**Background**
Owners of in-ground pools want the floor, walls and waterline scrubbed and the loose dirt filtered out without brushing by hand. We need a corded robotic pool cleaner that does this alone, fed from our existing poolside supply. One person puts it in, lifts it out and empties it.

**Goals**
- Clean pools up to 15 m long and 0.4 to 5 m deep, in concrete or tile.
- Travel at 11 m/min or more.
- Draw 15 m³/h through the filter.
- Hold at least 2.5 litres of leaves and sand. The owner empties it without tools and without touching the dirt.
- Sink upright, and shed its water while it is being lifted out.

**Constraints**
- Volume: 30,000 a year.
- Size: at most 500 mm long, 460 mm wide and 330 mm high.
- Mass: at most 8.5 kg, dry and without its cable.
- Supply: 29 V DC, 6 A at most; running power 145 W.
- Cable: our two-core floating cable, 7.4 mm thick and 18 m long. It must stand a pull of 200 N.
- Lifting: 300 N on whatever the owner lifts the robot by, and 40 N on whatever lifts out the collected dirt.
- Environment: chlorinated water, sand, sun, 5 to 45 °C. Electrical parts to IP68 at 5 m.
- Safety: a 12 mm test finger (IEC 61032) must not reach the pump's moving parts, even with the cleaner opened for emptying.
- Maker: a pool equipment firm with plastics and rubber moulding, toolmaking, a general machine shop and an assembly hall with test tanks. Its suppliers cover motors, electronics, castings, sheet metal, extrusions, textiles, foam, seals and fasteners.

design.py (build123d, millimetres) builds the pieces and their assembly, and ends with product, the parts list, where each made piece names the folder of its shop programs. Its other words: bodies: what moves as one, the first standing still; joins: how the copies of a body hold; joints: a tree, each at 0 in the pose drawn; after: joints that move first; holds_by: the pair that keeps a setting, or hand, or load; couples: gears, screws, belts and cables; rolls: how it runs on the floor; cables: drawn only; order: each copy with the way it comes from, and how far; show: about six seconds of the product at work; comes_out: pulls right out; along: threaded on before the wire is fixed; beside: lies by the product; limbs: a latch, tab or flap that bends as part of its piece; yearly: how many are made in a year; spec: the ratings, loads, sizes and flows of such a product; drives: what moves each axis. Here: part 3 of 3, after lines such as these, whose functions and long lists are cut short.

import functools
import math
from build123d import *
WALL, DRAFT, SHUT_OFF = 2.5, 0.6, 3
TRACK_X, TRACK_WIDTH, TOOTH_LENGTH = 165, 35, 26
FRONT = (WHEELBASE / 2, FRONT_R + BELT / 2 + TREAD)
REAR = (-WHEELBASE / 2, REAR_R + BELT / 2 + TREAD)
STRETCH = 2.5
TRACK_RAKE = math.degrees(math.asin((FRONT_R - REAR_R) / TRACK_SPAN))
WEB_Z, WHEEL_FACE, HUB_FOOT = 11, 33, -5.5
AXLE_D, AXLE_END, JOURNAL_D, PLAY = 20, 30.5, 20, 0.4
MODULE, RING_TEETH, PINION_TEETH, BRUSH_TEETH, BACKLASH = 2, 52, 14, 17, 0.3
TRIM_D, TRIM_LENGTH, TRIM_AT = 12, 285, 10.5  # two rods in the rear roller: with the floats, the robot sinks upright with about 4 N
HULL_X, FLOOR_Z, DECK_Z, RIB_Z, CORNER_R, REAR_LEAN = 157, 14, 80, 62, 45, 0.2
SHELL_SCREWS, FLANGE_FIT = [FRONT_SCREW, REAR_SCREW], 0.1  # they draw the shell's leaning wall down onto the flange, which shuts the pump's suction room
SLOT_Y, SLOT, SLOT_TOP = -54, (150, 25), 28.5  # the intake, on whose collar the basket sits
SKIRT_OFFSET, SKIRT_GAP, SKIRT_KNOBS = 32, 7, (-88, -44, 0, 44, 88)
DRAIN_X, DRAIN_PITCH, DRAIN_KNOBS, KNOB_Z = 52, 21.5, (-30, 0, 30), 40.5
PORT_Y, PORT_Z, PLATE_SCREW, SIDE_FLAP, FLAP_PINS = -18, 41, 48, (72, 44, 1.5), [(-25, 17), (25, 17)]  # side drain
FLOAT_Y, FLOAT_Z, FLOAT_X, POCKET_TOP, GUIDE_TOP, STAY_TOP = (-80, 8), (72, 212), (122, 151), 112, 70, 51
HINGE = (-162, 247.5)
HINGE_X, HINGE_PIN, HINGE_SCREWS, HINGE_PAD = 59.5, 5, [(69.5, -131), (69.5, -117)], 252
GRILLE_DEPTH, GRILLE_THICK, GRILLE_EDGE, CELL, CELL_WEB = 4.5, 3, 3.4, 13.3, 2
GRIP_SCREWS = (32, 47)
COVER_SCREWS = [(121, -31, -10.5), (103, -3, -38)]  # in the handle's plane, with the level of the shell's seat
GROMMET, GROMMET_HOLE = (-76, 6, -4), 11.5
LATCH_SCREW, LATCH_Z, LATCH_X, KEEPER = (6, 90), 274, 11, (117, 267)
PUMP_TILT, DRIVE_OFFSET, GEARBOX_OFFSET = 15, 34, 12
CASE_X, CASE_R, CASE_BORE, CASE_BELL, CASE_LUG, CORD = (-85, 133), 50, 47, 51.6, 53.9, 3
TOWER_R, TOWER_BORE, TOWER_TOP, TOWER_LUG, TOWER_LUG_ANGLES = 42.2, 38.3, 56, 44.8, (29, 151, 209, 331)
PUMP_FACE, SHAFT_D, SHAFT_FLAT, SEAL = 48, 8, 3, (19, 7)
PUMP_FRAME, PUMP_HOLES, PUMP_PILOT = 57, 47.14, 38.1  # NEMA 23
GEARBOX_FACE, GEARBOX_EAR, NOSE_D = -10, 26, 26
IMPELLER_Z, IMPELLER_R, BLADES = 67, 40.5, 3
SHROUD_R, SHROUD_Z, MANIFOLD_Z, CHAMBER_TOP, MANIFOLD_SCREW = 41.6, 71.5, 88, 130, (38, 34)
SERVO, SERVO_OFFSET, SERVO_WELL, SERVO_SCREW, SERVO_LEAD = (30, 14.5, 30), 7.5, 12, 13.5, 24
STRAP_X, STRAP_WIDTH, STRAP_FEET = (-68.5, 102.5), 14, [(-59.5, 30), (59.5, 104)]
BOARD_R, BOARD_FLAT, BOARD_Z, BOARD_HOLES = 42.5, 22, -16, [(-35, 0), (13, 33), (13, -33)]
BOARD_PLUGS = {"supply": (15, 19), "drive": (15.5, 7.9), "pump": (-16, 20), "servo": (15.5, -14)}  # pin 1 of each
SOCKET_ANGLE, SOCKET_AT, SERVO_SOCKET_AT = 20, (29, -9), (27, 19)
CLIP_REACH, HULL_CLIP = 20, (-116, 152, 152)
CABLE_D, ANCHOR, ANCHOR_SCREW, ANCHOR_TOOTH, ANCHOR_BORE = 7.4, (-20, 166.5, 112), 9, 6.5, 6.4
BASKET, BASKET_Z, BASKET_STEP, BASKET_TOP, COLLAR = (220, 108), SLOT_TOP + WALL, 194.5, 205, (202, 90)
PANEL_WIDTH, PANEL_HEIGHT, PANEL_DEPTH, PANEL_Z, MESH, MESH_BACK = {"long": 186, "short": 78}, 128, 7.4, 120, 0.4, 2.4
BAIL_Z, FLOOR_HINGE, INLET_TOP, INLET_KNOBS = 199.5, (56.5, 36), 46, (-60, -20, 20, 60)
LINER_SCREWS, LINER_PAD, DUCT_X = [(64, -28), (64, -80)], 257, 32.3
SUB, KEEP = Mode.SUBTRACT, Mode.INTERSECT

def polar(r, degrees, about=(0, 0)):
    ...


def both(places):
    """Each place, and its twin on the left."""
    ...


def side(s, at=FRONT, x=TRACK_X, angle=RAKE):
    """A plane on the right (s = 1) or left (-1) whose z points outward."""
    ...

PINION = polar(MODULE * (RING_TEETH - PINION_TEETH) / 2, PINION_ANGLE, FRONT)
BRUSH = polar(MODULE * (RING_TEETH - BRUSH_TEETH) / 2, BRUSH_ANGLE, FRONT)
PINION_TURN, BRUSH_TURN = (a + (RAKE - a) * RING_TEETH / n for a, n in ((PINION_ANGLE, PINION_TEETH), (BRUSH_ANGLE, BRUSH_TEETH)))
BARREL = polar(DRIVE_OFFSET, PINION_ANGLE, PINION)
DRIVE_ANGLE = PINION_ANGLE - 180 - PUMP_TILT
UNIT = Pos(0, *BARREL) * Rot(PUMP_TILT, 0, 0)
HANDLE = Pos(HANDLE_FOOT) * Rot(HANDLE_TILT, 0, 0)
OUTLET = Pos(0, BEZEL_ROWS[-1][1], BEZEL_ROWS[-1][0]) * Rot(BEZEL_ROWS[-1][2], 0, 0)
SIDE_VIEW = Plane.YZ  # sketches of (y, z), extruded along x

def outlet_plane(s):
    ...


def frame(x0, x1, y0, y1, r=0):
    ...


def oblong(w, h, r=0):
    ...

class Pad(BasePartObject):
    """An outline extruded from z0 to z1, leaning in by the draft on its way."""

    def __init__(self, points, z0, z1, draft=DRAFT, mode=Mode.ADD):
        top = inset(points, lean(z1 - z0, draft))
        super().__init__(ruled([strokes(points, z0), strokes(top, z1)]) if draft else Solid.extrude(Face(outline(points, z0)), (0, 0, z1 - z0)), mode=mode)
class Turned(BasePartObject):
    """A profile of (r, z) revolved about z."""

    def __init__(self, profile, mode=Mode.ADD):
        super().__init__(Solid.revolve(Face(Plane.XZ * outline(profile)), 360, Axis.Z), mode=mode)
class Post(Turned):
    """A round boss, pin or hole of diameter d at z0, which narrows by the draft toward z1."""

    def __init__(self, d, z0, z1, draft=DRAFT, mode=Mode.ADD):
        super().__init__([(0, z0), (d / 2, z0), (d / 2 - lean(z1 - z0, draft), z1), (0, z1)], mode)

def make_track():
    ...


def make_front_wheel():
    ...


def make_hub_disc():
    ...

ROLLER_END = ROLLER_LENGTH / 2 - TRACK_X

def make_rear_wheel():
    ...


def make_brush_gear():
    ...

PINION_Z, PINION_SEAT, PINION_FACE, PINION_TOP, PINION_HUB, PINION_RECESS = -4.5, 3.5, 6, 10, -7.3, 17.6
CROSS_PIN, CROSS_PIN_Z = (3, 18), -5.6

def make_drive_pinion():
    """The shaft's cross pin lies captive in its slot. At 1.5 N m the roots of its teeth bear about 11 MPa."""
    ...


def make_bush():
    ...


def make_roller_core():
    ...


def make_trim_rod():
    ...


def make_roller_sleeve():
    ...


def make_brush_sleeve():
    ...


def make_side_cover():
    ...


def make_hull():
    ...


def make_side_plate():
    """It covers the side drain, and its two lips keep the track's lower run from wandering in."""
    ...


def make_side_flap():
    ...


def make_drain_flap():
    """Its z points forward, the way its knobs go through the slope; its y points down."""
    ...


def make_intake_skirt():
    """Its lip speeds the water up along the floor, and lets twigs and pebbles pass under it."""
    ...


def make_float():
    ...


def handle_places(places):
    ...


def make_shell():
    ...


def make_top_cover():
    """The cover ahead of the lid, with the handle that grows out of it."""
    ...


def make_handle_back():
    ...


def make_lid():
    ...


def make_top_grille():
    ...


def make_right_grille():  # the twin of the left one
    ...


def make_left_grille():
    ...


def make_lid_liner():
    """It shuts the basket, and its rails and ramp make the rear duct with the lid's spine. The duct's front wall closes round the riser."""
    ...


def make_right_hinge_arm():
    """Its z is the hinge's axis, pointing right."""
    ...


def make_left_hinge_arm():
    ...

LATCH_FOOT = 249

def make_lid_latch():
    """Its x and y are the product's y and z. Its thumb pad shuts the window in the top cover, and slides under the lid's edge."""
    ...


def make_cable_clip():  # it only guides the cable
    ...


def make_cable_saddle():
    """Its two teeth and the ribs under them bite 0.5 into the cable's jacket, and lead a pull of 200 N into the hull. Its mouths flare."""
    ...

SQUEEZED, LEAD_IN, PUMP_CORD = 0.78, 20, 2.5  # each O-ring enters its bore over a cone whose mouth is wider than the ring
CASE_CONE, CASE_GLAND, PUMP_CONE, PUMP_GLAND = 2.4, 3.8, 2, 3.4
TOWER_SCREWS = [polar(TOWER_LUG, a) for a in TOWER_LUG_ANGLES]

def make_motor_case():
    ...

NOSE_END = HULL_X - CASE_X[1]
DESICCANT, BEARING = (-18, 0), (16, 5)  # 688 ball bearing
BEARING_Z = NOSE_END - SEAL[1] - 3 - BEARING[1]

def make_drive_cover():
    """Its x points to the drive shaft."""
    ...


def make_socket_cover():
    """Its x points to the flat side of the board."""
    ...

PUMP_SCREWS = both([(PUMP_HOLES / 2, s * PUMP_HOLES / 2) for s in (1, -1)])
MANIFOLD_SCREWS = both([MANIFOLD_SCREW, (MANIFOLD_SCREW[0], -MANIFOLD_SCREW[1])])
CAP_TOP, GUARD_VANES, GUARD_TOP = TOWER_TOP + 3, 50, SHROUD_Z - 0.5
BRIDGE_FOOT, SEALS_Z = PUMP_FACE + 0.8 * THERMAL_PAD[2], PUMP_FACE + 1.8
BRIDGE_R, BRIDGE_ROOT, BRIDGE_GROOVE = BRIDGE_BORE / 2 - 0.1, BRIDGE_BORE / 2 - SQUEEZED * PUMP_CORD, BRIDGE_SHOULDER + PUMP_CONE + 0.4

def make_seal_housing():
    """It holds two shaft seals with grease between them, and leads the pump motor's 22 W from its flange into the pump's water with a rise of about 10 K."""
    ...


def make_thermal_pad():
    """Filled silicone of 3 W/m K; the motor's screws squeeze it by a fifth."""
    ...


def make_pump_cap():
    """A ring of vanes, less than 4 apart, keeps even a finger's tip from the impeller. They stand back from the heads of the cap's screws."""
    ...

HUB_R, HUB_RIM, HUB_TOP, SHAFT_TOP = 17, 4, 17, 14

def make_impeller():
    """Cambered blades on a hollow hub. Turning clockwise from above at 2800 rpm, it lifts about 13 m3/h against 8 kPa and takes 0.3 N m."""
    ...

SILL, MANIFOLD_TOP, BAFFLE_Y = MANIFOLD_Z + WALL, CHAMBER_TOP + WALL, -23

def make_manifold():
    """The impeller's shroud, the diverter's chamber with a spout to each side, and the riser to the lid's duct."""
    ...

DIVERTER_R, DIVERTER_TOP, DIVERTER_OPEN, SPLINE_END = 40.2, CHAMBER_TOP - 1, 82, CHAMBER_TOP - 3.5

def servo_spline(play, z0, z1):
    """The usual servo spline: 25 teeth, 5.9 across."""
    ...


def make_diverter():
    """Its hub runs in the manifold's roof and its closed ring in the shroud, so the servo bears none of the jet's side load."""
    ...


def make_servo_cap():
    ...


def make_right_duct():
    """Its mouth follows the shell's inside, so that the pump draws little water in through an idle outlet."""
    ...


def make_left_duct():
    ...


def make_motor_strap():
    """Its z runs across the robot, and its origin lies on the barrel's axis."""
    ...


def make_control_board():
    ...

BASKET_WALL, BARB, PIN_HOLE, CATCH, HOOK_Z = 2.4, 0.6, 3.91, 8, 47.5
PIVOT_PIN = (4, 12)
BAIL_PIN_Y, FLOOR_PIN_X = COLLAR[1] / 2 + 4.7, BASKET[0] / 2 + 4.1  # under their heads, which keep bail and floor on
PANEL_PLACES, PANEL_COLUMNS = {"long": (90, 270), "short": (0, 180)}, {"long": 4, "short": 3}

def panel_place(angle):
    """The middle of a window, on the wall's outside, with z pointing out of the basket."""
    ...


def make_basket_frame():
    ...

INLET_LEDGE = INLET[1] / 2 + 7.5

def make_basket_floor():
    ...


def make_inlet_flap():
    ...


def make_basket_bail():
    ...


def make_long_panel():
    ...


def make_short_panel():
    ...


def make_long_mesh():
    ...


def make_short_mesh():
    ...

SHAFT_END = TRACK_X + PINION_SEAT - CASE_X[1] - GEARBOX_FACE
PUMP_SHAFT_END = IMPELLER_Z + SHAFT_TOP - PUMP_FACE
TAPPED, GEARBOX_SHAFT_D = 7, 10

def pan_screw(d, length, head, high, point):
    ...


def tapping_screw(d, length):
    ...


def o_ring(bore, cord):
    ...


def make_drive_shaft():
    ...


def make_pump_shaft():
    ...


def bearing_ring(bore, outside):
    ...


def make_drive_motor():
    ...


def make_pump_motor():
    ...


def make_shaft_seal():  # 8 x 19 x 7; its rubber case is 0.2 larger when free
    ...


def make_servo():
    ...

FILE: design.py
def make_servo_output():
    end = SPLINE_END - MANIFOLD_TOP
    with BuildPart() as output:
        Post(6, 0, 4, 0)
        add(servo_spline(0, end, 0))
        Post(3, end, end + 6, 0, SUB)
    return output.part


def panel_socket(d, pins):  # its gasket is drawn as part of its flange
    r = d / 2
    with BuildPart() as socket:
        Turned([(0, -11), (r, -11), (r, 0), (r + 3.5, 0), (r + 3.5, 3), (r + 2, 3), (r + 2, 12), (r - 1, 12), (r - 1, 4), (0, 4)])
        Pad(frame(r - 0.7, r + 1, -5, 5), -11, 0, 0, SUB)
        with PolarLocations(3, pins, start_angle=90):
            Post(0.15 * d, -11, -14, 0)
    return socket.part


def make_socket():
    return panel_socket(16, 2)


def make_servo_socket():
    return panel_socket(12, 3)


PLUG_BEND, PLUG_REACH, SERVO_PLUG_END = 25, 24, 30


def make_plug():
    """An elbow plug with its coupling nut; its cable leaves along x."""
    with BuildPart() as plug:
        Turned([(0, 4.5), (6.9, 4.5), (6.9, 12), (10, 12), (10, 4), (13, 4), (13, 15, 1), (8.5, 15), (8.5, PLUG_BEND + 7, 4), (0, PLUG_BEND + 7)])
        with PolarLocations(13, 8):
            Pad(oblong(2, 2), 4, 14, 0)
        with Locations(SIDE_VIEW * Pos(0, PLUG_BEND)):
            Post(13, 0, PLUG_REACH, 4)
    return plug.part


def make_supply_plug():
    with BuildPart() as plug:
        Turned([(0, 0), (5.5, 0), (8, 26), (11, 28), (11, 44), (14, 44), (14, 60, 1), (9, 60), (9, 68), (7, 68), (7, 60), (0, 60)])
    return plug.part


def nut(d, across, high):
    with BuildPart() as lock_nut:
        with BuildSketch():
            RegularPolygon(across / 2, 6, major_radius=False)
            Circle(d / 2, mode=SUB)
        extrude(amount=high)
    return lock_nut.part


def make_desiccant_bag():
    with BuildPart() as bag:
        Turned([(0, 0), (11, 0, 3), (11, 36, 8), (0, 36)])
    return bag.part


def make_servo_plug():
    """A straight plug with its coupling nut, moulded onto the servo's lead."""
    with BuildPart() as plug:
        Turned([(0, 4.5), (4.9, 4.5), (4.9, 12), (8, 12), (8, 4), (10, 4), (10, 15, 1), (6, 15), (5.5, 24), (3, SERVO_PLUG_END), (0, SERVO_PLUG_END)])
        with PolarLocations(10, 8):
            Pad(oblong(1.6, 1.6), 4, 14, 0)
    return plug.part


def make_grommet():
    """The cable is led through it before its plug is wired on, and slides in it as the top is put on or lifted."""
    neck = GROMMET_HOLE / 2
    with BuildPart() as grommet:
        Turned([(3.7, -13), (5.3, -13), (5.3, -5), (neck + 1.2, -3.5), (neck + 1.2, -WALL), (neck, -WALL), (neck, 0), (9, 0), (9, 2, 1), (5.8, 3), (5, 8), (3.7, 8)])
    return grommet.part


def rod(d, length):
    with BuildPart() as pin:
        Turned([(0, 0), (d / 2 - 0.4, 0), (d / 2, 0.4), (d / 2, length - 0.4), (d / 2 - 0.4, length), (0, length)])
    return pin.part


def make_pivot_pin():
    d, length = PIVOT_PIN
    with BuildPart() as pin:
        Turned([(0, -length), (d / 2 - 0.4, -length), (d / 2, 0.4 - length), (d / 2, 0), (3.5, 0), (3.5, 2.4, 2.2), (0, 2.4)])
    return pin.part


# Places
SIDES = (1, -1)
FLIP = Rot(180, 0, 0)
WHEEL = {s: side(s).location for s in SIDES}
REAR_WHEEL = {s: side(s, REAR).location for s in SIDES}
BRUSH_GEAR = {s: side(s, BRUSH, angle=BRUSH_TURN).location for s in SIDES}
DRIVE_PINION = side(1, PINION, angle=PINION_TURN).location
DRIVE_END = side(1, BARREL, CASE_X[1], PUMP_TILT + DRIVE_ANGLE).location
SOCKET_END = side(-1, BARREL, -CASE_X[0], PUMP_TILT - SOCKET_ANGLE).location
GEARBOX = DRIVE_END * Pos(DRIVE_OFFSET, 0, GEARBOX_FACE)
BOARD = SOCKET_END * Pos(0, 0, BOARD_Z) * FLIP
SOCKET = SOCKET_END * Pos(*SOCKET_AT, 3)
PLUG = SOCKET * Rot(0, 0, PUMP_TILT - SOCKET_ANGLE - 90)
SERVO_SOCKET = SOCKET_END * Pos(*SERVO_SOCKET_AT, 3)
SERVO_AT = UNIT * Pos(0, 0, MANIFOLD_TOP)
SERVO_CAP = SERVO_AT * Pos(SERVO_OFFSET, 0, SERVO_WELL)
SIDE_PLATE = {s: side(s, (PORT_Y, PORT_Z), HULL_X, 90 - 90 * s).location for s in SIDES}
BASKET_AT = Pos(0, SLOT_Y)
PANELS = {size: [BASKET_AT * panel_place(a) for a in angles] for size, angles in PANEL_PLACES.items()}
CLIP = Pos(HULL_CLIP) * Rot(0, 0, -80)
SUPPLY_PLUG = Pos(330, -290, 14) * Rot(0, 0, -100) * Rot(0, 90, 0)
STRAP_SCREWS = [Pos(x + STRAP_WIDTH / 2, BARREL[0] + dy, z + 3) for x in STRAP_X for dy, z in STRAP_FEET]
CASE_SCREWS = [side(s, BARREL, s * CASE_X[s > 0] + 3, PUMP_TILT).location * Pos(*polar(CASE_LUG, 90 * k)) for s in SIDES for k in range(4)]

if __name__ == "__main__":
    screw, long_screw = tapping_screw(4.2, 16), tapping_screw(4.2, 22)
    small_screw, board_screw = tapping_screw(3.5, 13), tapping_screw(2.9, 9.5)
    shaft_screw, servo_screw = pan_screw(4, 8, 8, 3.1, 0.5), pan_screw(3, 6, 5.6, 2.4, 0.4)
    track, front_wheel, rear_wheel, hub_disc, side_cover = make_track(), make_front_wheel(), make_rear_wheel(), make_hub_disc(), make_side_cover()
    brush_gear, bush, roller_core, side_plate, side_flap = make_brush_gear(), make_bush(), make_roller_core(), make_side_plate(), make_side_flap()
    drain_flap, intake_skirt, foam_float, strap = make_drain_flap(), make_intake_skirt(), make_float(), make_motor_strap()
    long_panel, short_panel, long_mesh, short_mesh = make_long_panel(), make_short_panel(), make_long_mesh(), make_short_mesh()
    shaft_seal, case_ring, pivot_pin, trim_rod = make_shaft_seal(), o_ring(94, CORD), make_pivot_pin(), make_trim_rod()
    assembly = Compound(children=[
        Pos() * make_hull(),  # Hull-1
        Pos() * make_shell(),  # Shell-1
        *[Pos(p) * FLIP * screw for p in both(SHELL_SCREWS)],  # Shell screw
        Pos() * make_top_cover(),  # Top cover with handle-1
        *[p * Pos(0, 0, -7) * FLIP * long_screw for p in handle_places(COVER_SCREWS)],  # Top cover screw
        HANDLE * make_handle_back(),  # Handle back-1
        *[p * FLIP * small_screw for p in handle_places([(*GRIP_SCREWS, -17.5)])],  # Handle screw
        outlet_plane(1).location * make_right_grille(),  # Right grille-1
        outlet_plane(-1).location * make_left_grille(),  # Left grille-1
        Pos() * make_lid(),  # Lid-1
        OUTLET * Pos(0, 0, -GRILLE_DEPTH - GRILLE_THICK) * make_top_grille(),  # Top grille-1
        Pos() * make_lid_liner(),  # Lid liner-1
        *[Pos(*p, LINER_PAD - WALL) * FLIP * small_screw for p in both(LINER_SCREWS)],  # Liner screw
        SIDE_VIEW.location * make_lid_latch(),  # Lid latch-1
        *[Pos(*p, LATCH_Z - WALL) * FLIP * small_screw for p in both([LATCH_SCREW])],  # Latch screw
        side(1, HINGE, HINGE_X, 0).location * make_right_hinge_arm(),  # Right hinge arm-1
        side(-1, HINGE, HINGE_X, 0).location * make_left_hinge_arm(),  # Left hinge arm-1
        *[Pos(*p, HINGE_PAD - 3) * FLIP * small_screw for p in both(HINGE_SCREWS)],  # Hinge screw
        *[side(s, (FRONT[0] - STRETCH, FRONT[1]), angle=TRACK_RAKE).location * track for s in SIDES],  # Track
        *[WHEEL[s] * front_wheel for s in SIDES],  # Front wheel
        *[WHEEL[s] * Pos(0, 0, AXLE_END) * hub_disc for s in SIDES],  # Hub disc
        *[WHEEL[s] * Pos(0, 0, AXLE_END + WALL) * screw for s in SIDES],  # Hub screw
        *[REAR_WHEEL[s] * rear_wheel for s in SIDES],  # Rear wheel
        *[WHEEL[s] * side_cover for s in SIDES],  # Side cover
        *[BRUSH_GEAR[s] * brush_gear for s in SIDES],  # Brush gear
        *[side(s, at, HULL_X, 90).location * bush for at in (BRUSH, REAR) for s in SIDES],  # Bush
        *[place[s] * Pos(0, 0, ROLLER_END + 3) * screw for place in (BRUSH_GEAR, REAR_WHEEL) for s in SIDES],  # Roller screw
        *[place[1] * Pos(0, 0, -TRACK_X) * roller_core for place in (BRUSH_GEAR, REAR_WHEEL)],  # Roller core
        *[REAR_WHEEL[1] * Pos(*polar(TRIM_AT, a), -TRACK_X) * trim_rod for a in (45, 225)],  # Trim rod
        BRUSH_GEAR[1] * Pos(0, 0, -TRACK_X) * make_brush_sleeve(),  # Brush sleeve-1
        REAR_WHEEL[1] * Pos(0, 0, -TRACK_X) * make_roller_sleeve(),  # Roller sleeve-1
        *[SIDE_PLATE[s] * side_plate for s in SIDES],  # Side plate
        *[SIDE_PLATE[s] * side_flap for s in SIDES],  # Side drain flap
        *[SIDE_PLATE[s] * Pos(x, 0, 13.5) * small_screw for s in SIDES for x in (PLATE_SCREW, -PLATE_SCREW)],  # Side plate screw
        *[Pos(s * DRAIN_X, 0) * Rot(-90, 0, 0) * drain_flap for s in SIDES],  # Rear drain flap
        *[Pos(0, SLOT_Y - s * SKIRT_OFFSET, FLOOR_Z) * Rot(0, 0, 90 - 90 * s) * intake_skirt for s in SIDES],  # Intake skirt
        *[Pos(0, sum(FLOAT_Y) / 2) * Rot(0, 0, 90 - 90 * s) * Pos(0, -sum(FLOAT_Y) / 2) * foam_float for s in SIDES],  # Float
        UNIT * make_motor_case(),  # Motor case-1
        DRIVE_END * make_drive_cover(),  # Drive cover-1
        SOCKET_END * make_socket_cover(),  # Socket cover-1
        *[end * Pos(0, 0, CORD / 2 - CASE_CONE - CASE_GLAND) * case_ring for end in (DRIVE_END, SOCKET_END)],  # Case O-ring
        *[p * screw for p in CASE_SCREWS],  # Case screw
        UNIT * make_pump_cap(),  # Pump cap-1
        UNIT * Pos(0, 0, TOWER_TOP - PUMP_CONE - PUMP_GLAND / 2) * o_ring(76, PUMP_CORD),  # Pump O-ring-1
        *[UNIT * Pos(*p, CAP_TOP) * small_screw for p in TOWER_SCREWS],  # Pump cap screw
        UNIT * make_seal_housing(),  # Seal housing-1
        UNIT * Pos(0, 0, BRIDGE_GROOVE + PUMP_GLAND / 2) * o_ring(42, PUMP_CORD),  # Housing O-ring-1
        UNIT * Pos(0, 0, PUMP_FACE) * make_thermal_pad(),  # Thermal pad-1
        *[p * shaft_seal for p in (DRIVE_END * Pos(DRIVE_OFFSET, 0, NOSE_END - SEAL[1]), *(UNIT * Pos(0, 0, SEALS_Z + k * SEAL[1]) for k in (1, 0)))],  # Shaft seal
        GEARBOX * make_drive_motor(),  # Drive gearmotor-1
        *[GEARBOX * Pos(-GEARBOX_OFFSET, s * GEARBOX_EAR, -3) * FLIP * small_screw for s in SIDES],  # Gearmotor screw
        side(1, PINION, CASE_X[1] + GEARBOX_FACE, PINION_TURN).location * make_drive_shaft(),  # Drive shaft-1
        DRIVE_END * Pos(DRIVE_OFFSET, 0, BEARING_Z) * bearing_ring(11, BEARING[0]),  # Bearing outer ring-1
        DRIVE_END * Pos(DRIVE_OFFSET, 0, BEARING_Z) * bearing_ring(SHAFT_D, 10.6),  # Bearing inner ring-1
        DRIVE_PINION * Pos(-CROSS_PIN[1] / 2, 0, CROSS_PIN_Z) * Rot(0, 90, 0) * rod(*CROSS_PIN),  # Cross pin-1
        DRIVE_PINION * make_drive_pinion(),  # Drive pinion-1
        UNIT * Pos(0, 0, PUMP_FACE) * make_pump_motor(),  # Pump motor-1
        *[UNIT * Pos(*p, PUMP_FACE - 3) * FLIP * small_screw for p in PUMP_SCREWS],  # Pump motor screw
        UNIT * Pos(0, 0, PUMP_FACE) * make_pump_shaft(),  # Pump rotor-1
        UNIT * Pos(0, 0, IMPELLER_Z) * make_impeller(),  # Impeller-1
        *[p * shaft_screw for p in (DRIVE_PINION * Pos(0, 0, PINION_FACE), UNIT * Pos(0, 0, IMPELLER_Z + HUB_TOP))],  # Shaft screw, thread lock
        DRIVE_END * Pos(DESICCANT) * FLIP * make_desiccant_bag(),  # Desiccant bag-1
        BOARD * make_control_board(),  # Control board-1
        *[BOARD * Pos(*p, 1.6) * board_screw for p in BOARD_HOLES],  # Board screw
        SOCKET * make_socket(),  # Cable socket-1
        SOCKET * Pos(0, 0, -3) * FLIP * nut(16, 19, 4),  # Socket nut-1
        PLUG * make_plug(),  # Cable plug-1
        SERVO_SOCKET * make_servo_socket(),  # Servo socket-1
        SERVO_SOCKET * Pos(0, 0, -3) * FLIP * nut(12, 15, 4),  # Servo socket nut-1
        SERVO_SOCKET * make_servo_plug(),  # Servo plug-1
        *[side(1, BARREL, x, 0).location * strap for x in STRAP_X],  # Motor strap
        *[p * screw for p in STRAP_SCREWS],  # Strap screw
        UNIT * make_manifold(),  # Manifold-1
        *[UNIT * Pos(*p, SILL) * small_screw for p in MANIFOLD_SCREWS],  # Manifold screw
        SERVO_AT * make_servo(),  # Diverter servo-1
        SERVO_AT * make_servo_output(),  # Servo output-1
        UNIT * make_diverter(),  # Diverter-1

        UNIT * Pos(0, 0, SPLINE_END - WALL) * FLIP * servo_screw,  # Diverter screw, thread lock-1
        SERVO_CAP * make_servo_cap(),  # Servo cap-1
        *[SERVO_CAP * Pos(0, s * SERVO_SCREW, WALL) * small_screw for s in SIDES],  # Servo cap screw
        side(1, (0, 0), 0, 0).location * make_right_duct(),  # Right duct-1
        side(-1, (0, 0), 0, 0).location * make_left_duct(),  # Left duct-1
        HANDLE * Pos(GROMMET) * make_grommet(),  # Cable grommet-1
        CLIP * make_cable_clip(),  # Cable clip-1
        CLIP * Pos(0, 0, 3) * small_screw,  # Clip screw-1
        Pos(ANCHOR) * make_cable_saddle(),  # Cable saddle-1
        *[Pos(ANCHOR) * Pos(0, s * ANCHOR_SCREW, 3) * small_screw for s in SIDES],  # Saddle screw
        SUPPLY_PLUG * make_supply_plug(),  # Supply plug-1
        BASKET_AT * make_basket_frame(),  # Basket frame-1
        *[p * long_panel for p in PANELS["long"]],  # Long filter panel
        *[p * short_panel for p in PANELS["short"]],  # Short filter panel
        *[p * Pos(0, 0, -PANEL_DEPTH) * long_mesh for p in PANELS["long"]],  # Long filter mesh
        *[p * Pos(0, 0, -PANEL_DEPTH) * short_mesh for p in PANELS["short"]],  # Short filter mesh
        BASKET_AT * Pos(0, 0, BAIL_Z) * make_basket_bail(),  # Basket bail-1
        *[BASKET_AT * Pos(0, s * BAIL_PIN_Y, BAIL_Z) * Rot(-90 * s, 0, 0) * pivot_pin for s in SIDES],  # Bail pin
        BASKET_AT * make_basket_floor(),  # Basket floor-1
        *[BASKET_AT * side(s, FLOOR_HINGE, FLOOR_PIN_X, 0).location * pivot_pin for s in SIDES],  # Floor pin
        BASKET_AT * Pos(0, 0, INLET_TOP) * Rot(0, 180, 0) * make_inlet_flap(),  # Inlet flap-1
    ])


def at(place, *point):
    return [round(v, 2) for v in (place * Pos(*point)).position]


def way(place, *direction):
    return [round(v, 4) for v in (place * Pos(*direction)).position - place.position]


def via(place, point, direction=(0, 0, 1)):
    return ["hull", at(place, *point), way(place, *direction)]


def plugged(name, dx, dy, direction=1):
    """Where a lead stands in its plug on the board, so far from pin 1."""
    return via(BOARD * Pos(BOARD_PLUGS[name]), (dx, dy, 11), (0, 0, direction))


def copies(name, *numbers):
    return [f"{name}-{n}" for n in numbers]


def upto(name, count):
    return copies(name, *range(1, count + 1))


def put(names, direction=None, travel=40, **more):
    names = [names] if isinstance(names, str) else names
    return {"put": names, **({"from": list(direction), "travel": travel} if direction else {}), **more}


def made(name, material, finish):
    return {name: {"folder": name.lower().replace(" ", "_"), "material": material, "finish": finish}}


def stainless(size, *names):
    return {name: {"bought": size, "material": "stainless steel 316", "finish": "stainless steel"} for name in names}


def thread(male, d, pitch, z0, z1):
    return {"male": male, "d": d, "pitch": pitch, "from": [0, 0, z0], "to": [0, 0, z1]}


PALE, DARK, BLACK, GREY, WHITE = "#c3d0d3 plastic", "#62666e plastic", "#1d2126 plastic", "#b9bfc4 plastic", "#eeeeea plastic"
CHARCOAL, ACETAL = "#41454b plastic", "acetal (POM)"
# Both motors are built to order, with long stainless shafts.
GEARMOTOR = "geared DC motor 42 mm, brushed 24 V 25 W, 50:1, 105 rpm, 1.5 N m, with Hall encoder and suppression"
PUMP_MOTOR = "brushless motor 57 mm, NEMA 23 flange, 29 V 90 W, 2800 rpm, 0.3 N m, on two 608 bearings, with Hall sensors and a built-in driver for 18 to 36 V that draws 4 A at most"
DIVERTER_SERVO = "underwater mini servo 5 V 3 W, IP68 to 10 m, with magnetic encoder and potted lead, 0.5 N m"
X, Y, UP, DOWN = (1, 0, 0), (0, 1, 0), (0, 0, 1), (0, 0, -1)
OUT = {1: X, -1: (-1, 0, 0)}
PUMP_UP, PUMP_DOWN, HANDLE_DOWN = way(UNIT, 0, 0, 1), way(UNIT, 0, 0, -1), way(HANDLE, 0, 0, -1)
NUMBER = {1: 1, -1: 2}
LID_OPEN, LATCH_OPEN, FLOOR_LATCH_OPEN, BASKET_OUT = 97, 8.5, 6, 380

PIECES = {
    **made("Hull", "ABS", BLACK), **made("Shell", "ASA", PALE), **made("Top cover with handle", "ASA", DARK), **made("Handle back", "ASA", DARK),
    **made("Lid", "ASA", DARK), **made("Top grille", "ASA", GREY), **made("Right grille", "ASA", CHARCOAL), **made("Left grille", "ASA", CHARCOAL),
    **made("Lid liner", "PP", BLACK), **made("Lid latch", ACETAL, BLACK), **made("Right hinge arm", ACETAL, BLACK), **made("Left hinge arm", ACETAL, BLACK),
    **made("Track", "TPE", GREY), **made("Front wheel", ACETAL, DARK), **made("Hub disc", ACETAL, DARK), **made("Rear wheel", ACETAL, DARK),
    **made("Side cover", "ASA", CHARCOAL), **made("Brush gear", ACETAL, WHITE), **made("Drive pinion", ACETAL, WHITE), **made("Bush", "HDPE", BLACK),
    **made("Roller core", "PVC", BLACK), **made("Brush sleeve", "TPE", "#a9adb3 plastic"), **made("Roller sleeve", "TPE", "#a9adb3 plastic"),
    **made("Side plate", "PP", BLACK), **made("Side drain flap", "rubber EPDM", "black rubber"), **made("Rear drain flap", "rubber EPDM", "black rubber"),
    **made("Intake skirt", "TPE", BLACK), **made("Float", "foam", WHITE),
    **made("Motor case", "PBT-GF30", BLACK), **made("Drive cover", "PBT-GF30", BLACK), **made("Socket cover", "PBT-GF30", BLACK), **made("Pump cap", "PBT-GF30", BLACK),
    **made("Impeller", "PP-GF30", WHITE), **made("Motor strap", ACETAL, WHITE), **made("Manifold", "PP", BLACK), **made("Diverter", ACETAL, WHITE),
    **made("Servo cap", "PP", "#e8c21c plastic"), **made("Right duct", "PP", BLACK), **made("Left duct", "PP", BLACK), **made("Cable clip", ACETAL, WHITE),
    **made("Control board", "FR4", "green"), **made("Trim rod", "stainless steel 316", "stainless steel"),
    **made("Seal housing", "aluminium 6061-T6", "hard anodised aluminium"), **made("Thermal pad", "silicone", "#8fa6c4 plastic"), **made("Cable saddle", ACETAL, WHITE),
    **made("Basket frame", "PP", WHITE), **made("Basket floor", "PP", WHITE), **made("Basket bail", "PP", WHITE), **made("Inlet flap", "TPE", GREY),
    **made("Long filter panel", "PP", BLACK), **made("Short filter panel", "PP", BLACK), **made("Long filter mesh", "fabric", "white fabric"), **made("Short filter mesh", "fabric", "white fabric"),
    **stainless("TAPPING 4.2x22", "Top cover screw"), **stainless("TAPPING 4.2x16", "Shell screw", "Hub screw", "Roller screw", "Case screw", "Strap screw"),
    **stainless("TAPPING 3.5x13", "Handle screw", "Liner screw", "Latch screw", "Hinge screw", "Side plate screw", "Gearmotor screw", "Pump motor screw", "Pump cap screw",
                "Manifold screw", "Servo cap screw", "Clip screw", "Saddle screw"),
    **stainless("TAPPING 2.9x9.5", "Board screw"), **stainless("ISO2338 3x18", "Cross pin"),
    **{name: {"bought": "round-head grooved pin ISO 8746 4 x 12", "material": "stainless steel 316", "finish": "stainless steel", "grams": 1.7}
       for name in ("Bail pin", "Floor pin")},  # their raised grooves bite 0.3 into the frame; drawn plain
    "Bearing outer ring": {"bought": "BEARING 688"}, "Bearing inner ring": {"bought": "BEARING 688"},
    **stainless("ISO7045 M4x8", "Shaft screw, thread lock"), **stainless("ISO7045 M3x6", "Diverter screw, thread lock"),
    "Case O-ring": {"bought": "ORING 94x3", "material": "rubber EPDM"},
    "Pump O-ring": {"bought": "ORING 76x2.5", "material": "rubber EPDM"},
    "Housing O-ring": {"bought": "ORING 42x2.5", "material": "rubber EPDM"},
    "Shaft seal": {"bought": "twin-lip shaft seal 8 x 19 x 7 with stainless spring", "material": "rubber NBR", "finish": "black rubber", "grams": 3},
    "Drive gearmotor": {"bought": GEARMOTOR, "finish": "zinc steel", "grams": 500},
    "Drive shaft": {"bought": GEARMOTOR, "material": "stainless steel 316", "finish": "stainless steel", "grams": 22, "threads": [thread(False, 4, 0.7, SHAFT_END, SHAFT_END - TAPPED)]},
    "Pump motor": {"bought": PUMP_MOTOR, "finish": "black paint", "grams": 880},
    "Pump rotor": {"bought": PUMP_MOTOR, "material": "stainless steel 316", "finish": "stainless steel", "grams": 20, "threads": [thread(False, 4, 0.7, PUMP_SHAFT_END, PUMP_SHAFT_END - TAPPED)]},
    "Diverter servo": {"bought": DIVERTER_SERVO, "finish": "black plastic", "grams": 27},
    "Servo output": {"bought": DIVERTER_SERVO, "material": "stainless steel 316", "finish": "stainless steel", "grams": 2, "threads": [thread(False, 3, 0.5, SPLINE_END - MANIFOLD_TOP, SPLINE_END - MANIFOLD_TOP + 6)]},
    "Desiccant bag": {"bought": "silica gel bag, 10 g", "material": "fabric", "finish": "#c9a070 fabric", "grams": 10},
    "Cable socket": {"bought": "IP68 panel socket M16, 2 poles, 10 A, keyed, with its gasket", "material": "PBT-GF30", "finish": "black plastic", "grams": 9, "threads": [thread(True, 16, 1.5, 0, -11)]},
    "Socket nut": {"bought": "lock nut M16 x 1.5", "material": "PA6", "finish": "black plastic", "grams": 1, "threads": [thread(False, 16, 1.5, 0, 4)]},
    "Cable plug": {"bought": "rewireable IP68 elbow plug with coupling nut, 2 poles, 10 A, keyed", "material": "PVC", "finish": "black plastic", "grams": 16},
    "Servo socket": {"bought": "IP68 panel socket M12, 3 poles, 3 A, keyed, with its gasket", "material": "PBT-GF30", "finish": "black plastic", "grams": 5, "threads": [thread(True, 12, 1.5, 0, -11)]},
    "Servo socket nut": {"bought": "lock nut M12 x 1.5", "material": "PA6", "finish": "black plastic", "grams": 1, "threads": [thread(False, 12, 1.5, 0, 4)]},
    "Servo plug": {"bought": "moulded IP68 plug with coupling nut, 3 poles, 3 A, keyed", "material": "PVC", "finish": "black plastic", "grams": 6},
    "Cable grommet": {"bought": "sleeved grommet for a 7.5 cable in an 11.5 hole", "material": "rubber EPDM", "finish": "black rubber", "grams": 2},
    "Supply plug": {"bought": "keyed twist-lock plug to the poolside supply, 2 poles, 10 A", "material": "PVC", "finish": "black plastic", "grams": 28},
}

ORDER = [
    put("Hull-1"),
    put(upto("Rear drain flap", 2), (0, -1, 0), 100), put(upto("Intake skirt", 2), DOWN, 20),
    *[step for s in SIDES for step in (put(f"Side drain flap-{NUMBER[s]}", OUT[s], 50), put(f"Side plate-{NUMBER[s]}", OUT[s], 50), put(copies("Side plate screw", 2 * NUMBER[s] - 1, 2 * NUMBER[s]), OUT[s]))],
    {"group": "seals", "steps": [put("Seal housing-1"), put("Shaft seal-2", PUMP_DOWN), put("Shaft seal-3", PUMP_DOWN), put("Housing O-ring-1", PUMP_UP), put("Thermal pad-1", PUMP_DOWN)]},
    {"group": "pump", "steps": [put("Pump cap-1"), put("@seals", PUMP_DOWN), put("Pump O-ring-1", PUMP_DOWN), put(["Pump motor-1", "Pump rotor-1"], PUMP_DOWN, 50), put(upto("Pump motor screw", 4), PUMP_DOWN, 90)]},
    {"group": "drive end", "steps": [put("Drive cover-1"), put("Shaft seal-1", X), put("Case O-ring-1", OUT[-1]), put(["Bearing outer ring-1", "Bearing inner ring-1"], OUT[-1]),
                                     put(["Drive gearmotor-1", "Drive shaft-1"], OUT[-1], 60),
                                     put(upto("Gearmotor screw", 2), OUT[-1], 110), put("Desiccant bag-1", OUT[-1], 110)]},
    {"group": "socket end", "steps": [put("Socket cover-1"), put(["Cable socket-1", "Servo socket-1"], OUT[-1]), put(["Socket nut-1", "Servo socket nut-1"], X), put("Case O-ring-2", X),
                                      put("Control board-1", X), put(upto("Board screw", 3), X)]},
    {"group": "motor unit", "steps": [put("Motor case-1"), put("@pump", PUMP_UP, 100), put(upto("Pump cap screw", 4), PUMP_UP, 50), put("@drive end", X, 120), put(copies("Case screw", 1, 2, 3, 4), X, 60),
                                      put("@socket end", OUT[-1], 50), put(copies("Case screw", 5, 6, 7, 8), OUT[-1], 50), put("Impeller-1", PUMP_UP), put("Shaft screw, thread lock-2", PUMP_UP)]},
    put("@motor unit", path=[[-18, 0, 0], [0, 0, 230]]),
    put(upto("Motor strap", 2), UP, 230), put(upto("Strap screw", 4), UP, 230),
    put("Cable plug-1", path=[[-12, 0, 0], [0, -20, 0], [0, 0, 170]]), put("Cable clip-1", UP, 120), put("Clip screw-1", UP, 120),
    put("Cable saddle-1", UP, 120), put(upto("Saddle screw", 2), UP, 120),
    {"group": "manifold", "steps": [put("Manifold-1"), put(["Diverter servo-1", "Servo output-1"], PUMP_UP, 90), put("Diverter-1", PUMP_DOWN, 80), put("Diverter screw, thread lock-1", PUMP_DOWN, 80),
                                    put("Servo cap-1", PUMP_UP, 70), put(upto("Servo cap screw", 2), PUMP_UP, 70)]},
    put("@manifold", PUMP_UP, 120), put(upto("Manifold screw", 4), PUMP_UP, 130), put("Servo plug-1", path=[[-12, 0, 0], [0, -35, 0], [0, 0, 190]]),
    put(upto("Float", 2), UP, 220), put("Right duct-1", X, 160), put("Left duct-1", OUT[-1], 160),
    *[{"group": f"{size} panel {n}", "steps": [put(f"{size} filter mesh-{n}"), put(f"{size} filter panel-{n}", way(PANELS[size.lower()][n - 1], 0, 0, 1), 20)]} for size in ("Long", "Short") for n in (1, 2)],
    {"group": "floor", "steps": [put("Basket floor-1"), put("Inlet flap-1", UP, 30)]},
    {"group": "basket", "steps": [put("Basket frame-1"), *[put(f"@{size} panel {n}", way(PANELS[size.lower()][n - 1], 0, 0, 1), 20) for size in ("Short", "Long") for n in (2, 1)],
                                  put("Basket bail-1", UP, 20), put("Bail pin-1", Y, 30), put("Bail pin-2", (0, -1, 0), 30),
                                  put("@floor", DOWN, 40), put("Floor pin-1", X, 30), put("Floor pin-2", OUT[-1], 30)]},
    put("@basket", UP, BASKET_OUT),
    {"group": "lid", "steps": [put("Lid-1"), put("Top grille-1", DOWN, 70), put("Lid liner-1", DOWN, 70), put(upto("Liner screw", 4), DOWN, 80), put("Lid latch-1", DOWN, 90), put(upto("Latch screw", 2), DOWN, 90)]},
    {"group": "cover", "steps": [put("Top cover with handle-1"), put("Handle back-1", HANDLE_DOWN, 60), put(upto("Handle screw", 2), HANDLE_DOWN, 60), put("Cable grommet-1", way(HANDLE, 0, 0, 1))]},
    {"group": "top", "steps": [put("Shell-1"), put("@lid", UP, 80), put(["Right hinge arm-1", "Left hinge arm-1"], DOWN, 140), put(upto("Hinge screw", 4), DOWN, 140),
                               put("@cover", path=[[0, 4, 6], [0, 0, 70]]), put(upto("Top cover screw", 4), HANDLE_DOWN, 150)]},
    put("@top", UP, 190), put(upto("Shell screw", 4), DOWN, 220),
    put("Right grille-1", way(outlet_plane(1).location, 0, 0, 1), 50), put("Left grille-1", way(outlet_plane(-1).location, 0, 0, 1), 50),
    {"group": "brush", "steps": [put("Roller core-1"), put("Brush sleeve-1", X, 310)]},
    {"group": "roller", "steps": [put("Roller core-2"), put(upto("Trim rod", 2), X, 300), put("Roller sleeve-1", X, 310)]},
    put("@brush", (0, 0.6, -0.8), 110), put("@roller", (0, -1, 0), 100),
    put("Cross pin-1", way(DRIVE_PINION, -1, 0, 0), 15), put("Drive pinion-1", X), put("Shaft screw, thread lock-1", X),
    *[step for s in SIDES for n in [NUMBER[s]] for step in (
        put(copies("Bush", n, n + 2), OUT[s], 50), put([f"Brush gear-{n}", f"Rear wheel-{n}"], OUT[s], 60), put(copies("Roller screw", n, n + 2), OUT[s], 70),
        put(f"Front wheel-{n}", OUT[s], 50), put(f"Hub disc-{n}", OUT[s], 20), put(f"Hub screw-{n}", OUT[s], 30),
        put(f"Track-{n}", in_place="wound"),  # an endless loop, stretched over both wheels
        put(f"Side cover-{n}", OUT[s], 60))],
    put("Supply plug-1", UP),
]

# Supply: 29 V, 6 A at most, from the poolside supply (left out; its button stops everything) by the floating cable, the plug and the socket to J1 of the board.
# 29 V behind fuse F1: the pump motor on J3 (3.8 A; its own driver holds it to 4 A, and so gives the peak torque at low speed), switched by Q1, with its speed input and tacho;
# the drive motor on J2 (1.2 A, limited to 2 A), which the H-bridge pulses down to 24 V, so that it draws 1.7 A at most. With 0.3 A for the converter the peaks add up to 6 A.
# 5 V, 1.5 A from the step-down converter: the encoder on J2, and behind the resettable fuse F2 the diverter's servo on J4, by its own socket and plug.
# 3.3 V, 0.1 A: the controller, the inertial sensor and the current amplifier.
# In steady running the controller slows the pump until the robot draws 5 A, or 145 W.
FREE = Pos()
CABLES = [
    {"d": CABLE_D, "finish": "#2196d3 plastic", "through": [  # the floating cable, 2 x 1.5 mm2, with a slack loop between plug and saddle; of its 18 m only the end is drawn
        via(PLUG, (PLUG_REACH, 0, PLUG_BEND), X), via(CLIP, (CLIP_REACH, 0, 0)), via(CLIP, (CLIP_REACH, 0, 9)), via(FREE, (-85, 134, 188), X), via(FREE, (-5, 150, 186), (0.96, 0.28, 0)),
        via(FREE, (30, 162, 148), (0, 0.15, -1)), *[via(Pos(ANCHOR), (x, 0, 0), OUT[-1]) for x in (14, -12)], via(FREE, (-59, 165, 140), (0, -0.1, 1)), via(FREE, (-75, 136, 222), (-0.05, -0.25, 1)),
        via(HANDLE * Pos(GROMMET), (0, 0, -13)), via(HANDLE * Pos(GROMMET), (0, 0, 8)),
        via(FREE, (-55, 105, 308), (0.7, -0.3, 0.65)), via(FREE, (9, 56, 362), (0.8, -0.45, 0.35)), via(FREE, (85, 25, 364), (0.9, -0.35, -0.2)),
        via(FREE, (250, -80, 240), (0.55, -0.45, -0.7)), via(FREE, (338, -190, 55), (0.15, -0.55, -0.8)), via(SUPPLY_PLUG, (0, 0, 0))]},
    *[{"d": 2.2, "finish": finish, "through": [via(SOCKET, (0, -pin, -14), DOWN), via(BOARD, (SOCKET_AT[0], pin - SOCKET_AT[1], 15)), plugged("supply", 0, -2 + 2 * pin / 3, -1)]}
      for pin, finish in ((3, "red plastic"), (-3, "black plastic"))],
    {"d": 4, "finish": "grey plastic", "through": [  # both motors' leads have a loop, so that they are plugged in with the socket cover held outside the case
        plugged("drive", 0, -6.2), via(BOARD, (36, -6, 62)), via(BOARD, (31, 21, 108), (-0.3, 0.4, 0.85)), via(BOARD, (18, 30, 140), (-0.3, 0, 0.95)), via(BOARD, (0, 26, 156), (-0.95, -0.3, 0)),
        via(BOARD, (-16, 18, 138), DOWN), via(BOARD, (-14, 13, 120), (0.25, -0.25, -0.93)), via(GEARBOX, (-GEARBOX_OFFSET - 15, 0, -86.5), X)]},
    {"d": 4, "finish": "black plastic", "through": [
        plugged("pump", -6, 0), via(BOARD, (-29, 8, 25), (-0.5, -0.87, 0)), via(BOARD, (-33, -12, 26), (0.1, -1, 0)), via(BOARD, (-14, -31, 26), X), via(BOARD, (2, -13, 26), Y),
        via(BOARD, (-3, 7, 26), (-0.3, 0.95, 0)), via(UNIT, (-PUMP_FRAME / 2, 0, 22), X)]},
    {"d": 3.2, "finish": "black plastic", "through": [
        plugged("servo", 0, -2.5), via(BOARD, (11, -19, 27)), via(BOARD, (21, -22, 37), X), via(BOARD, (31, -22, 27), DOWN), via(SERVO_SOCKET, (0, 0, -14))]},
    {"d": 3.2, "finish": "black plastic", "through": [
        via(SERVO_SOCKET, (0, 0, SERVO_PLUG_END)), via(FREE, (-133, 117, 96), (0, -0.6, 0.8)), via(FREE, (-120, 108, 150), (0.35, 0.1, 0.9)), via(FREE, (-62, 112, 215), (0.4, 0, 0.9)),
        via(FREE, (-45, 88, 253), (0.2, -0.85, 0.45)), via(SERVO_CAP, (-SERVO[0] / 2 - 10, 0, SERVO_LEAD - SERVO_WELL), X), via(SERVO_CAP, (-SERVO[0] / 2, 0, SERVO_LEAD - SERVO_WELL), X)]}]

product = {
    "name": "Robotic pool cleaner",
    "yearly": 30000,
    "pieces": PIECES,
    "bodies": {
        "hull": ["Hull-1"],
        "pinion": ["Drive shaft-1", "Bearing inner ring-1", "Cross pin-1", "Drive pinion-1", "Shaft screw, thread lock-1"],
        "right wheel": ["Front wheel-1"],
        "left wheel": ["Front wheel-2"],
        "brush": ["Roller core-1", "Brush sleeve-1", *upto("Brush gear", 2), *copies("Roller screw", 1, 2)],
        "roller": ["Roller core-2", "Roller sleeve-1", *upto("Trim rod", 2), *upto("Rear wheel", 2), *copies("Roller screw", 3, 4)],
        "impeller": ["Pump rotor-1", "Impeller-1", "Shaft screw, thread lock-2"],
        "diverter": ["Servo output-1", "Diverter-1", "Diverter screw, thread lock-1"],
        "lid": ["Lid-1", "Top grille-1", "Lid liner-1", "Lid latch-1", "Right hinge arm-1", "Left hinge arm-1", *upto("Liner screw", 4), *upto("Latch screw", 2), *upto("Hinge screw", 4)],
        "basket": ["Basket frame-1", *upto("Bail pin", 2), *upto("Floor pin", 2), *[f"{size} filter {part}-{n}" for size in ("Long", "Short") for part in ("panel", "mesh") for n in (1, 2)]],
        "bail": ["Basket bail-1"],
        "basket floor": ["Basket floor-1", "Inlet flap-1"]},
    "joins": [
        *[[name, "Hull-1", "snap"] for name in (*upto("Rear drain flap", 2), *upto("Intake skirt", 2), *upto("Side cover", 2))],
        ["Right grille-1", "Shell-1", "snap"], ["Left grille-1", "Shell-1", "snap"], ["Cable grommet-1", "Top cover with handle-1", "snap"],
        ["Bearing outer ring-1", "Drive cover-1", "press"], ["Shaft seal-1", "Drive cover-1", "press"], ["Desiccant bag-1", "Drive cover-1", "press"],
        ["Shaft seal-2", "Seal housing-1", "press"], ["Shaft seal-3", "Seal housing-1", "press"],
        ["Cable plug-1", "Cable socket-1", "press"], ["Servo plug-1", "Servo socket-1", "press"],  # pushed on, then held by their coupling nuts
        ["Right duct-1", "Manifold-1", "press"], ["Left duct-1", "Manifold-1", "press"],
        ["Brush sleeve-1", "Roller core-1", "press"], ["Roller sleeve-1", "Roller core-2", "press"],
        *[[name, "Basket frame-1", "press"] for name in (*upto("Bail pin", 2), *upto("Floor pin", 2))],
        *[[f"{size} filter panel-{n}", "Basket frame-1", "snap"] for size in ("Long", "Short") for n in (1, 2)],
        *[[f"{size} filter panel-{n}", f"{size} filter mesh-{n}", "overmould"] for size in ("Long", "Short") for n in (1, 2)],
        ["Inlet flap-1", "Basket floor-1", "snap"]],
    "joints": [
        {"name": "drive", "type": "hinge", "on": "hull", "moves": "pinion", "at": [TRACK_X, *PINION], "axis": OUT[-1]},
        {"name": "right wheel", "type": "hinge", "on": "hull", "moves": "right wheel", "at": [TRACK_X + WEB_Z, *FRONT], "axis": OUT[-1]},
        {"name": "brush", "type": "hinge", "on": "hull", "moves": "brush", "at": [0, *BRUSH], "axis": OUT[-1]},
        {"name": "left wheel", "type": "hinge", "on": "hull", "moves": "left wheel", "at": [-TRACK_X - WEB_Z, *FRONT], "axis": OUT[-1]},
        {"name": "roller", "type": "hinge", "on": "hull", "moves": "roller", "at": [0, *REAR], "axis": OUT[-1]},
        {"name": "impeller", "type": "hinge", "on": "hull", "moves": "impeller", "at": at(UNIT, 0, 0, IMPELLER_Z), "axis": PUMP_DOWN},
        {"name": "diverter", "type": "hinge", "on": "hull", "moves": "diverter", "at": at(UNIT, 0, 0, CHAMBER_TOP), "axis": PUMP_UP, "range": [-90, 90]},
        {"name": "lid", "type": "hinge", "on": "hull", "moves": "lid", "at": [0, *HINGE], "axis": X, "range": [0, LID_OPEN], "after": {"lid latch": LATCH_OPEN}, "holds_by": ["Lid latch-1", "Top cover with handle-1"]},
        {"name": "basket", "type": "slide", "on": "hull", "moves": "basket", "at": [0, SLOT_Y, BASKET_Z], "axis": UP, "range": [0, BASKET_OUT], "comes_out": True, "holds_by": "hand", "after": {"lid": LID_OPEN}},
        {"name": "bail", "type": "hinge", "on": "basket", "moves": "bail", "at": [0, SLOT_Y, BAIL_Z], "axis": (0, -1, 0), "range": [0, 180], "holds_by": "hand", "after": {"lid": LID_OPEN}},
        {"name": "basket floor", "type": "hinge", "on": "basket", "moves": "basket floor", "at": [0, SLOT_Y + FLOOR_HINGE[0], FLOOR_HINGE[1]], "axis": X, "range": [0, 220],
         "holds_by": ["Basket floor-1", "Basket frame-1"], "after": {"lid": LID_OPEN, "basket": BASKET_OUT, "floor latch": FLOOR_LATCH_OPEN}}],
    "limbs": [
        {"name": "lid latch", "of": "Lid latch-1", "box": [[KEEPER[0] - 14, LATCH_FOOT + 4, -12], [KEEPER[0] + 3, KEEPER[1] + 16, 12]], "at": [0, KEEPER[0] - 4.5, LATCH_FOOT + 3], "axis": X, "range": [0, LATCH_OPEN]},
        {"name": "floor latch", "of": "Basket floor-1", "box": [[-CATCH - 7, -BASKET[1] / 2 - 12, BASKET_Z + 0.5], [CATCH + 7, -BASKET[1] / 2, 67]], "at": [0, SLOT_Y - BASKET[1] / 2 - 2.8, BASKET_Z], "axis": X, "range": [0, FLOOR_LATCH_OPEN]},
        {"name": "inlet flap", "of": "Inlet flap-1", "box": [[-80, -16, -2], [80, INLET_LEDGE - 5, 0.5]], "at": [0, SLOT_Y + INLET_LEDGE - 5, INLET_TOP + 0.7], "axis": OUT[-1], "range": [0, 60]}],
    "couples": [
        {"follows": "right wheel", "drive": "drive", "ratio": PINION_TEETH / RING_TEETH, "between": ["Front wheel-1", "Drive pinion-1"]},
        {"follows": "brush", "drive": "right wheel", "ratio": RING_TEETH / BRUSH_TEETH, "between": ["Brush gear-1", "Front wheel-1"]},
        {"follows": "left wheel", "drive": "brush", "ratio": BRUSH_TEETH / RING_TEETH, "between": ["Front wheel-2", "Brush gear-2"]},
        {"follows": "roller", "drive": "right wheel", "between": ["Rear wheel-1", "Front wheel-1"], "belt": "Track-1"},
        {"follows": "roller", "drive": "left wheel", "between": ["Rear wheel-2", "Front wheel-2"], "belt": "Track-2"}],
    "drives": [
        {"joint": "drive", "by": ["Drive gearmotor-1", "Drive shaft-1"], "rated": 1.5, "peak": 2.5, "speed": 630},
        {"joint": "impeller", "by": ["Pump motor-1", "Pump rotor-1"], "rated": 0.3, "peak": 0.45, "speed": 16800},
        {"joint": "diverter", "by": ["Diverter servo-1", "Servo output-1"], "rated": 0.2, "peak": 0.5, "speed": 180}],
    "rolls": {"along": Y, "wheels": [["roller", "Roller sleeve-1"]], "driven_by": "roller"},
    "cables": CABLES,
    "order": ORDER,
    "show": [
        {"move": {"drive": 1130, "impeller": 2880}, "seconds": 1.8, "steady": True},
        {"move": {"drive": 750, "impeller": 3840, "diverter": 90}, "seconds": 0.6, "steady": True},
        {"move": {"drive": 250, "impeller": 5440, "diverter": -90}, "seconds": 1, "steady": True},
        {"move": {"drive": 0, "impeller": 6240, "diverter": 0}, "seconds": 0.5, "steady": True},
        {"move": {"lid latch": LATCH_OPEN}, "seconds": 0.2}, {"move": {"lid": LID_OPEN}, "seconds": 0.9},
        {"move": {"bail": 90}, "seconds": 0.4}, {"move": {"basket": 280}, "seconds": 1}],
    "beside": ["Supply plug-1"],
    "spec": {
        "grams": 7500,
        "size": [420, 445, None],
        "volts": 29, "watts": 145, "ip": 68, "depth_m": 5, "use": "wet, outdoor", "celsius": [5, 45],
        "flows": [{"of": "water", "bar": 0.1, "in": [0, SLOT_Y, FLOOR_Z + 2], "out": at(OUTLET, 0, 0, -2), "open": {"inlet flap": 60}}],
        "loads": [{"on": "Top cover with handle-1", "newtons": 300, "way": way(HANDLE, 0, 1, 0), "at": at(HANDLE, 0, 48, -8)},
                  {"on": "Top cover with handle-1", "newtons": 300, "way": UP, "at": at(HANDLE, 0, 48, -8)}, {"on": "Basket bail-1", "newtons": 40, "way": UP},
                  {"on": "Cable saddle-1", "newtons": 200, "way": UP}]},
}
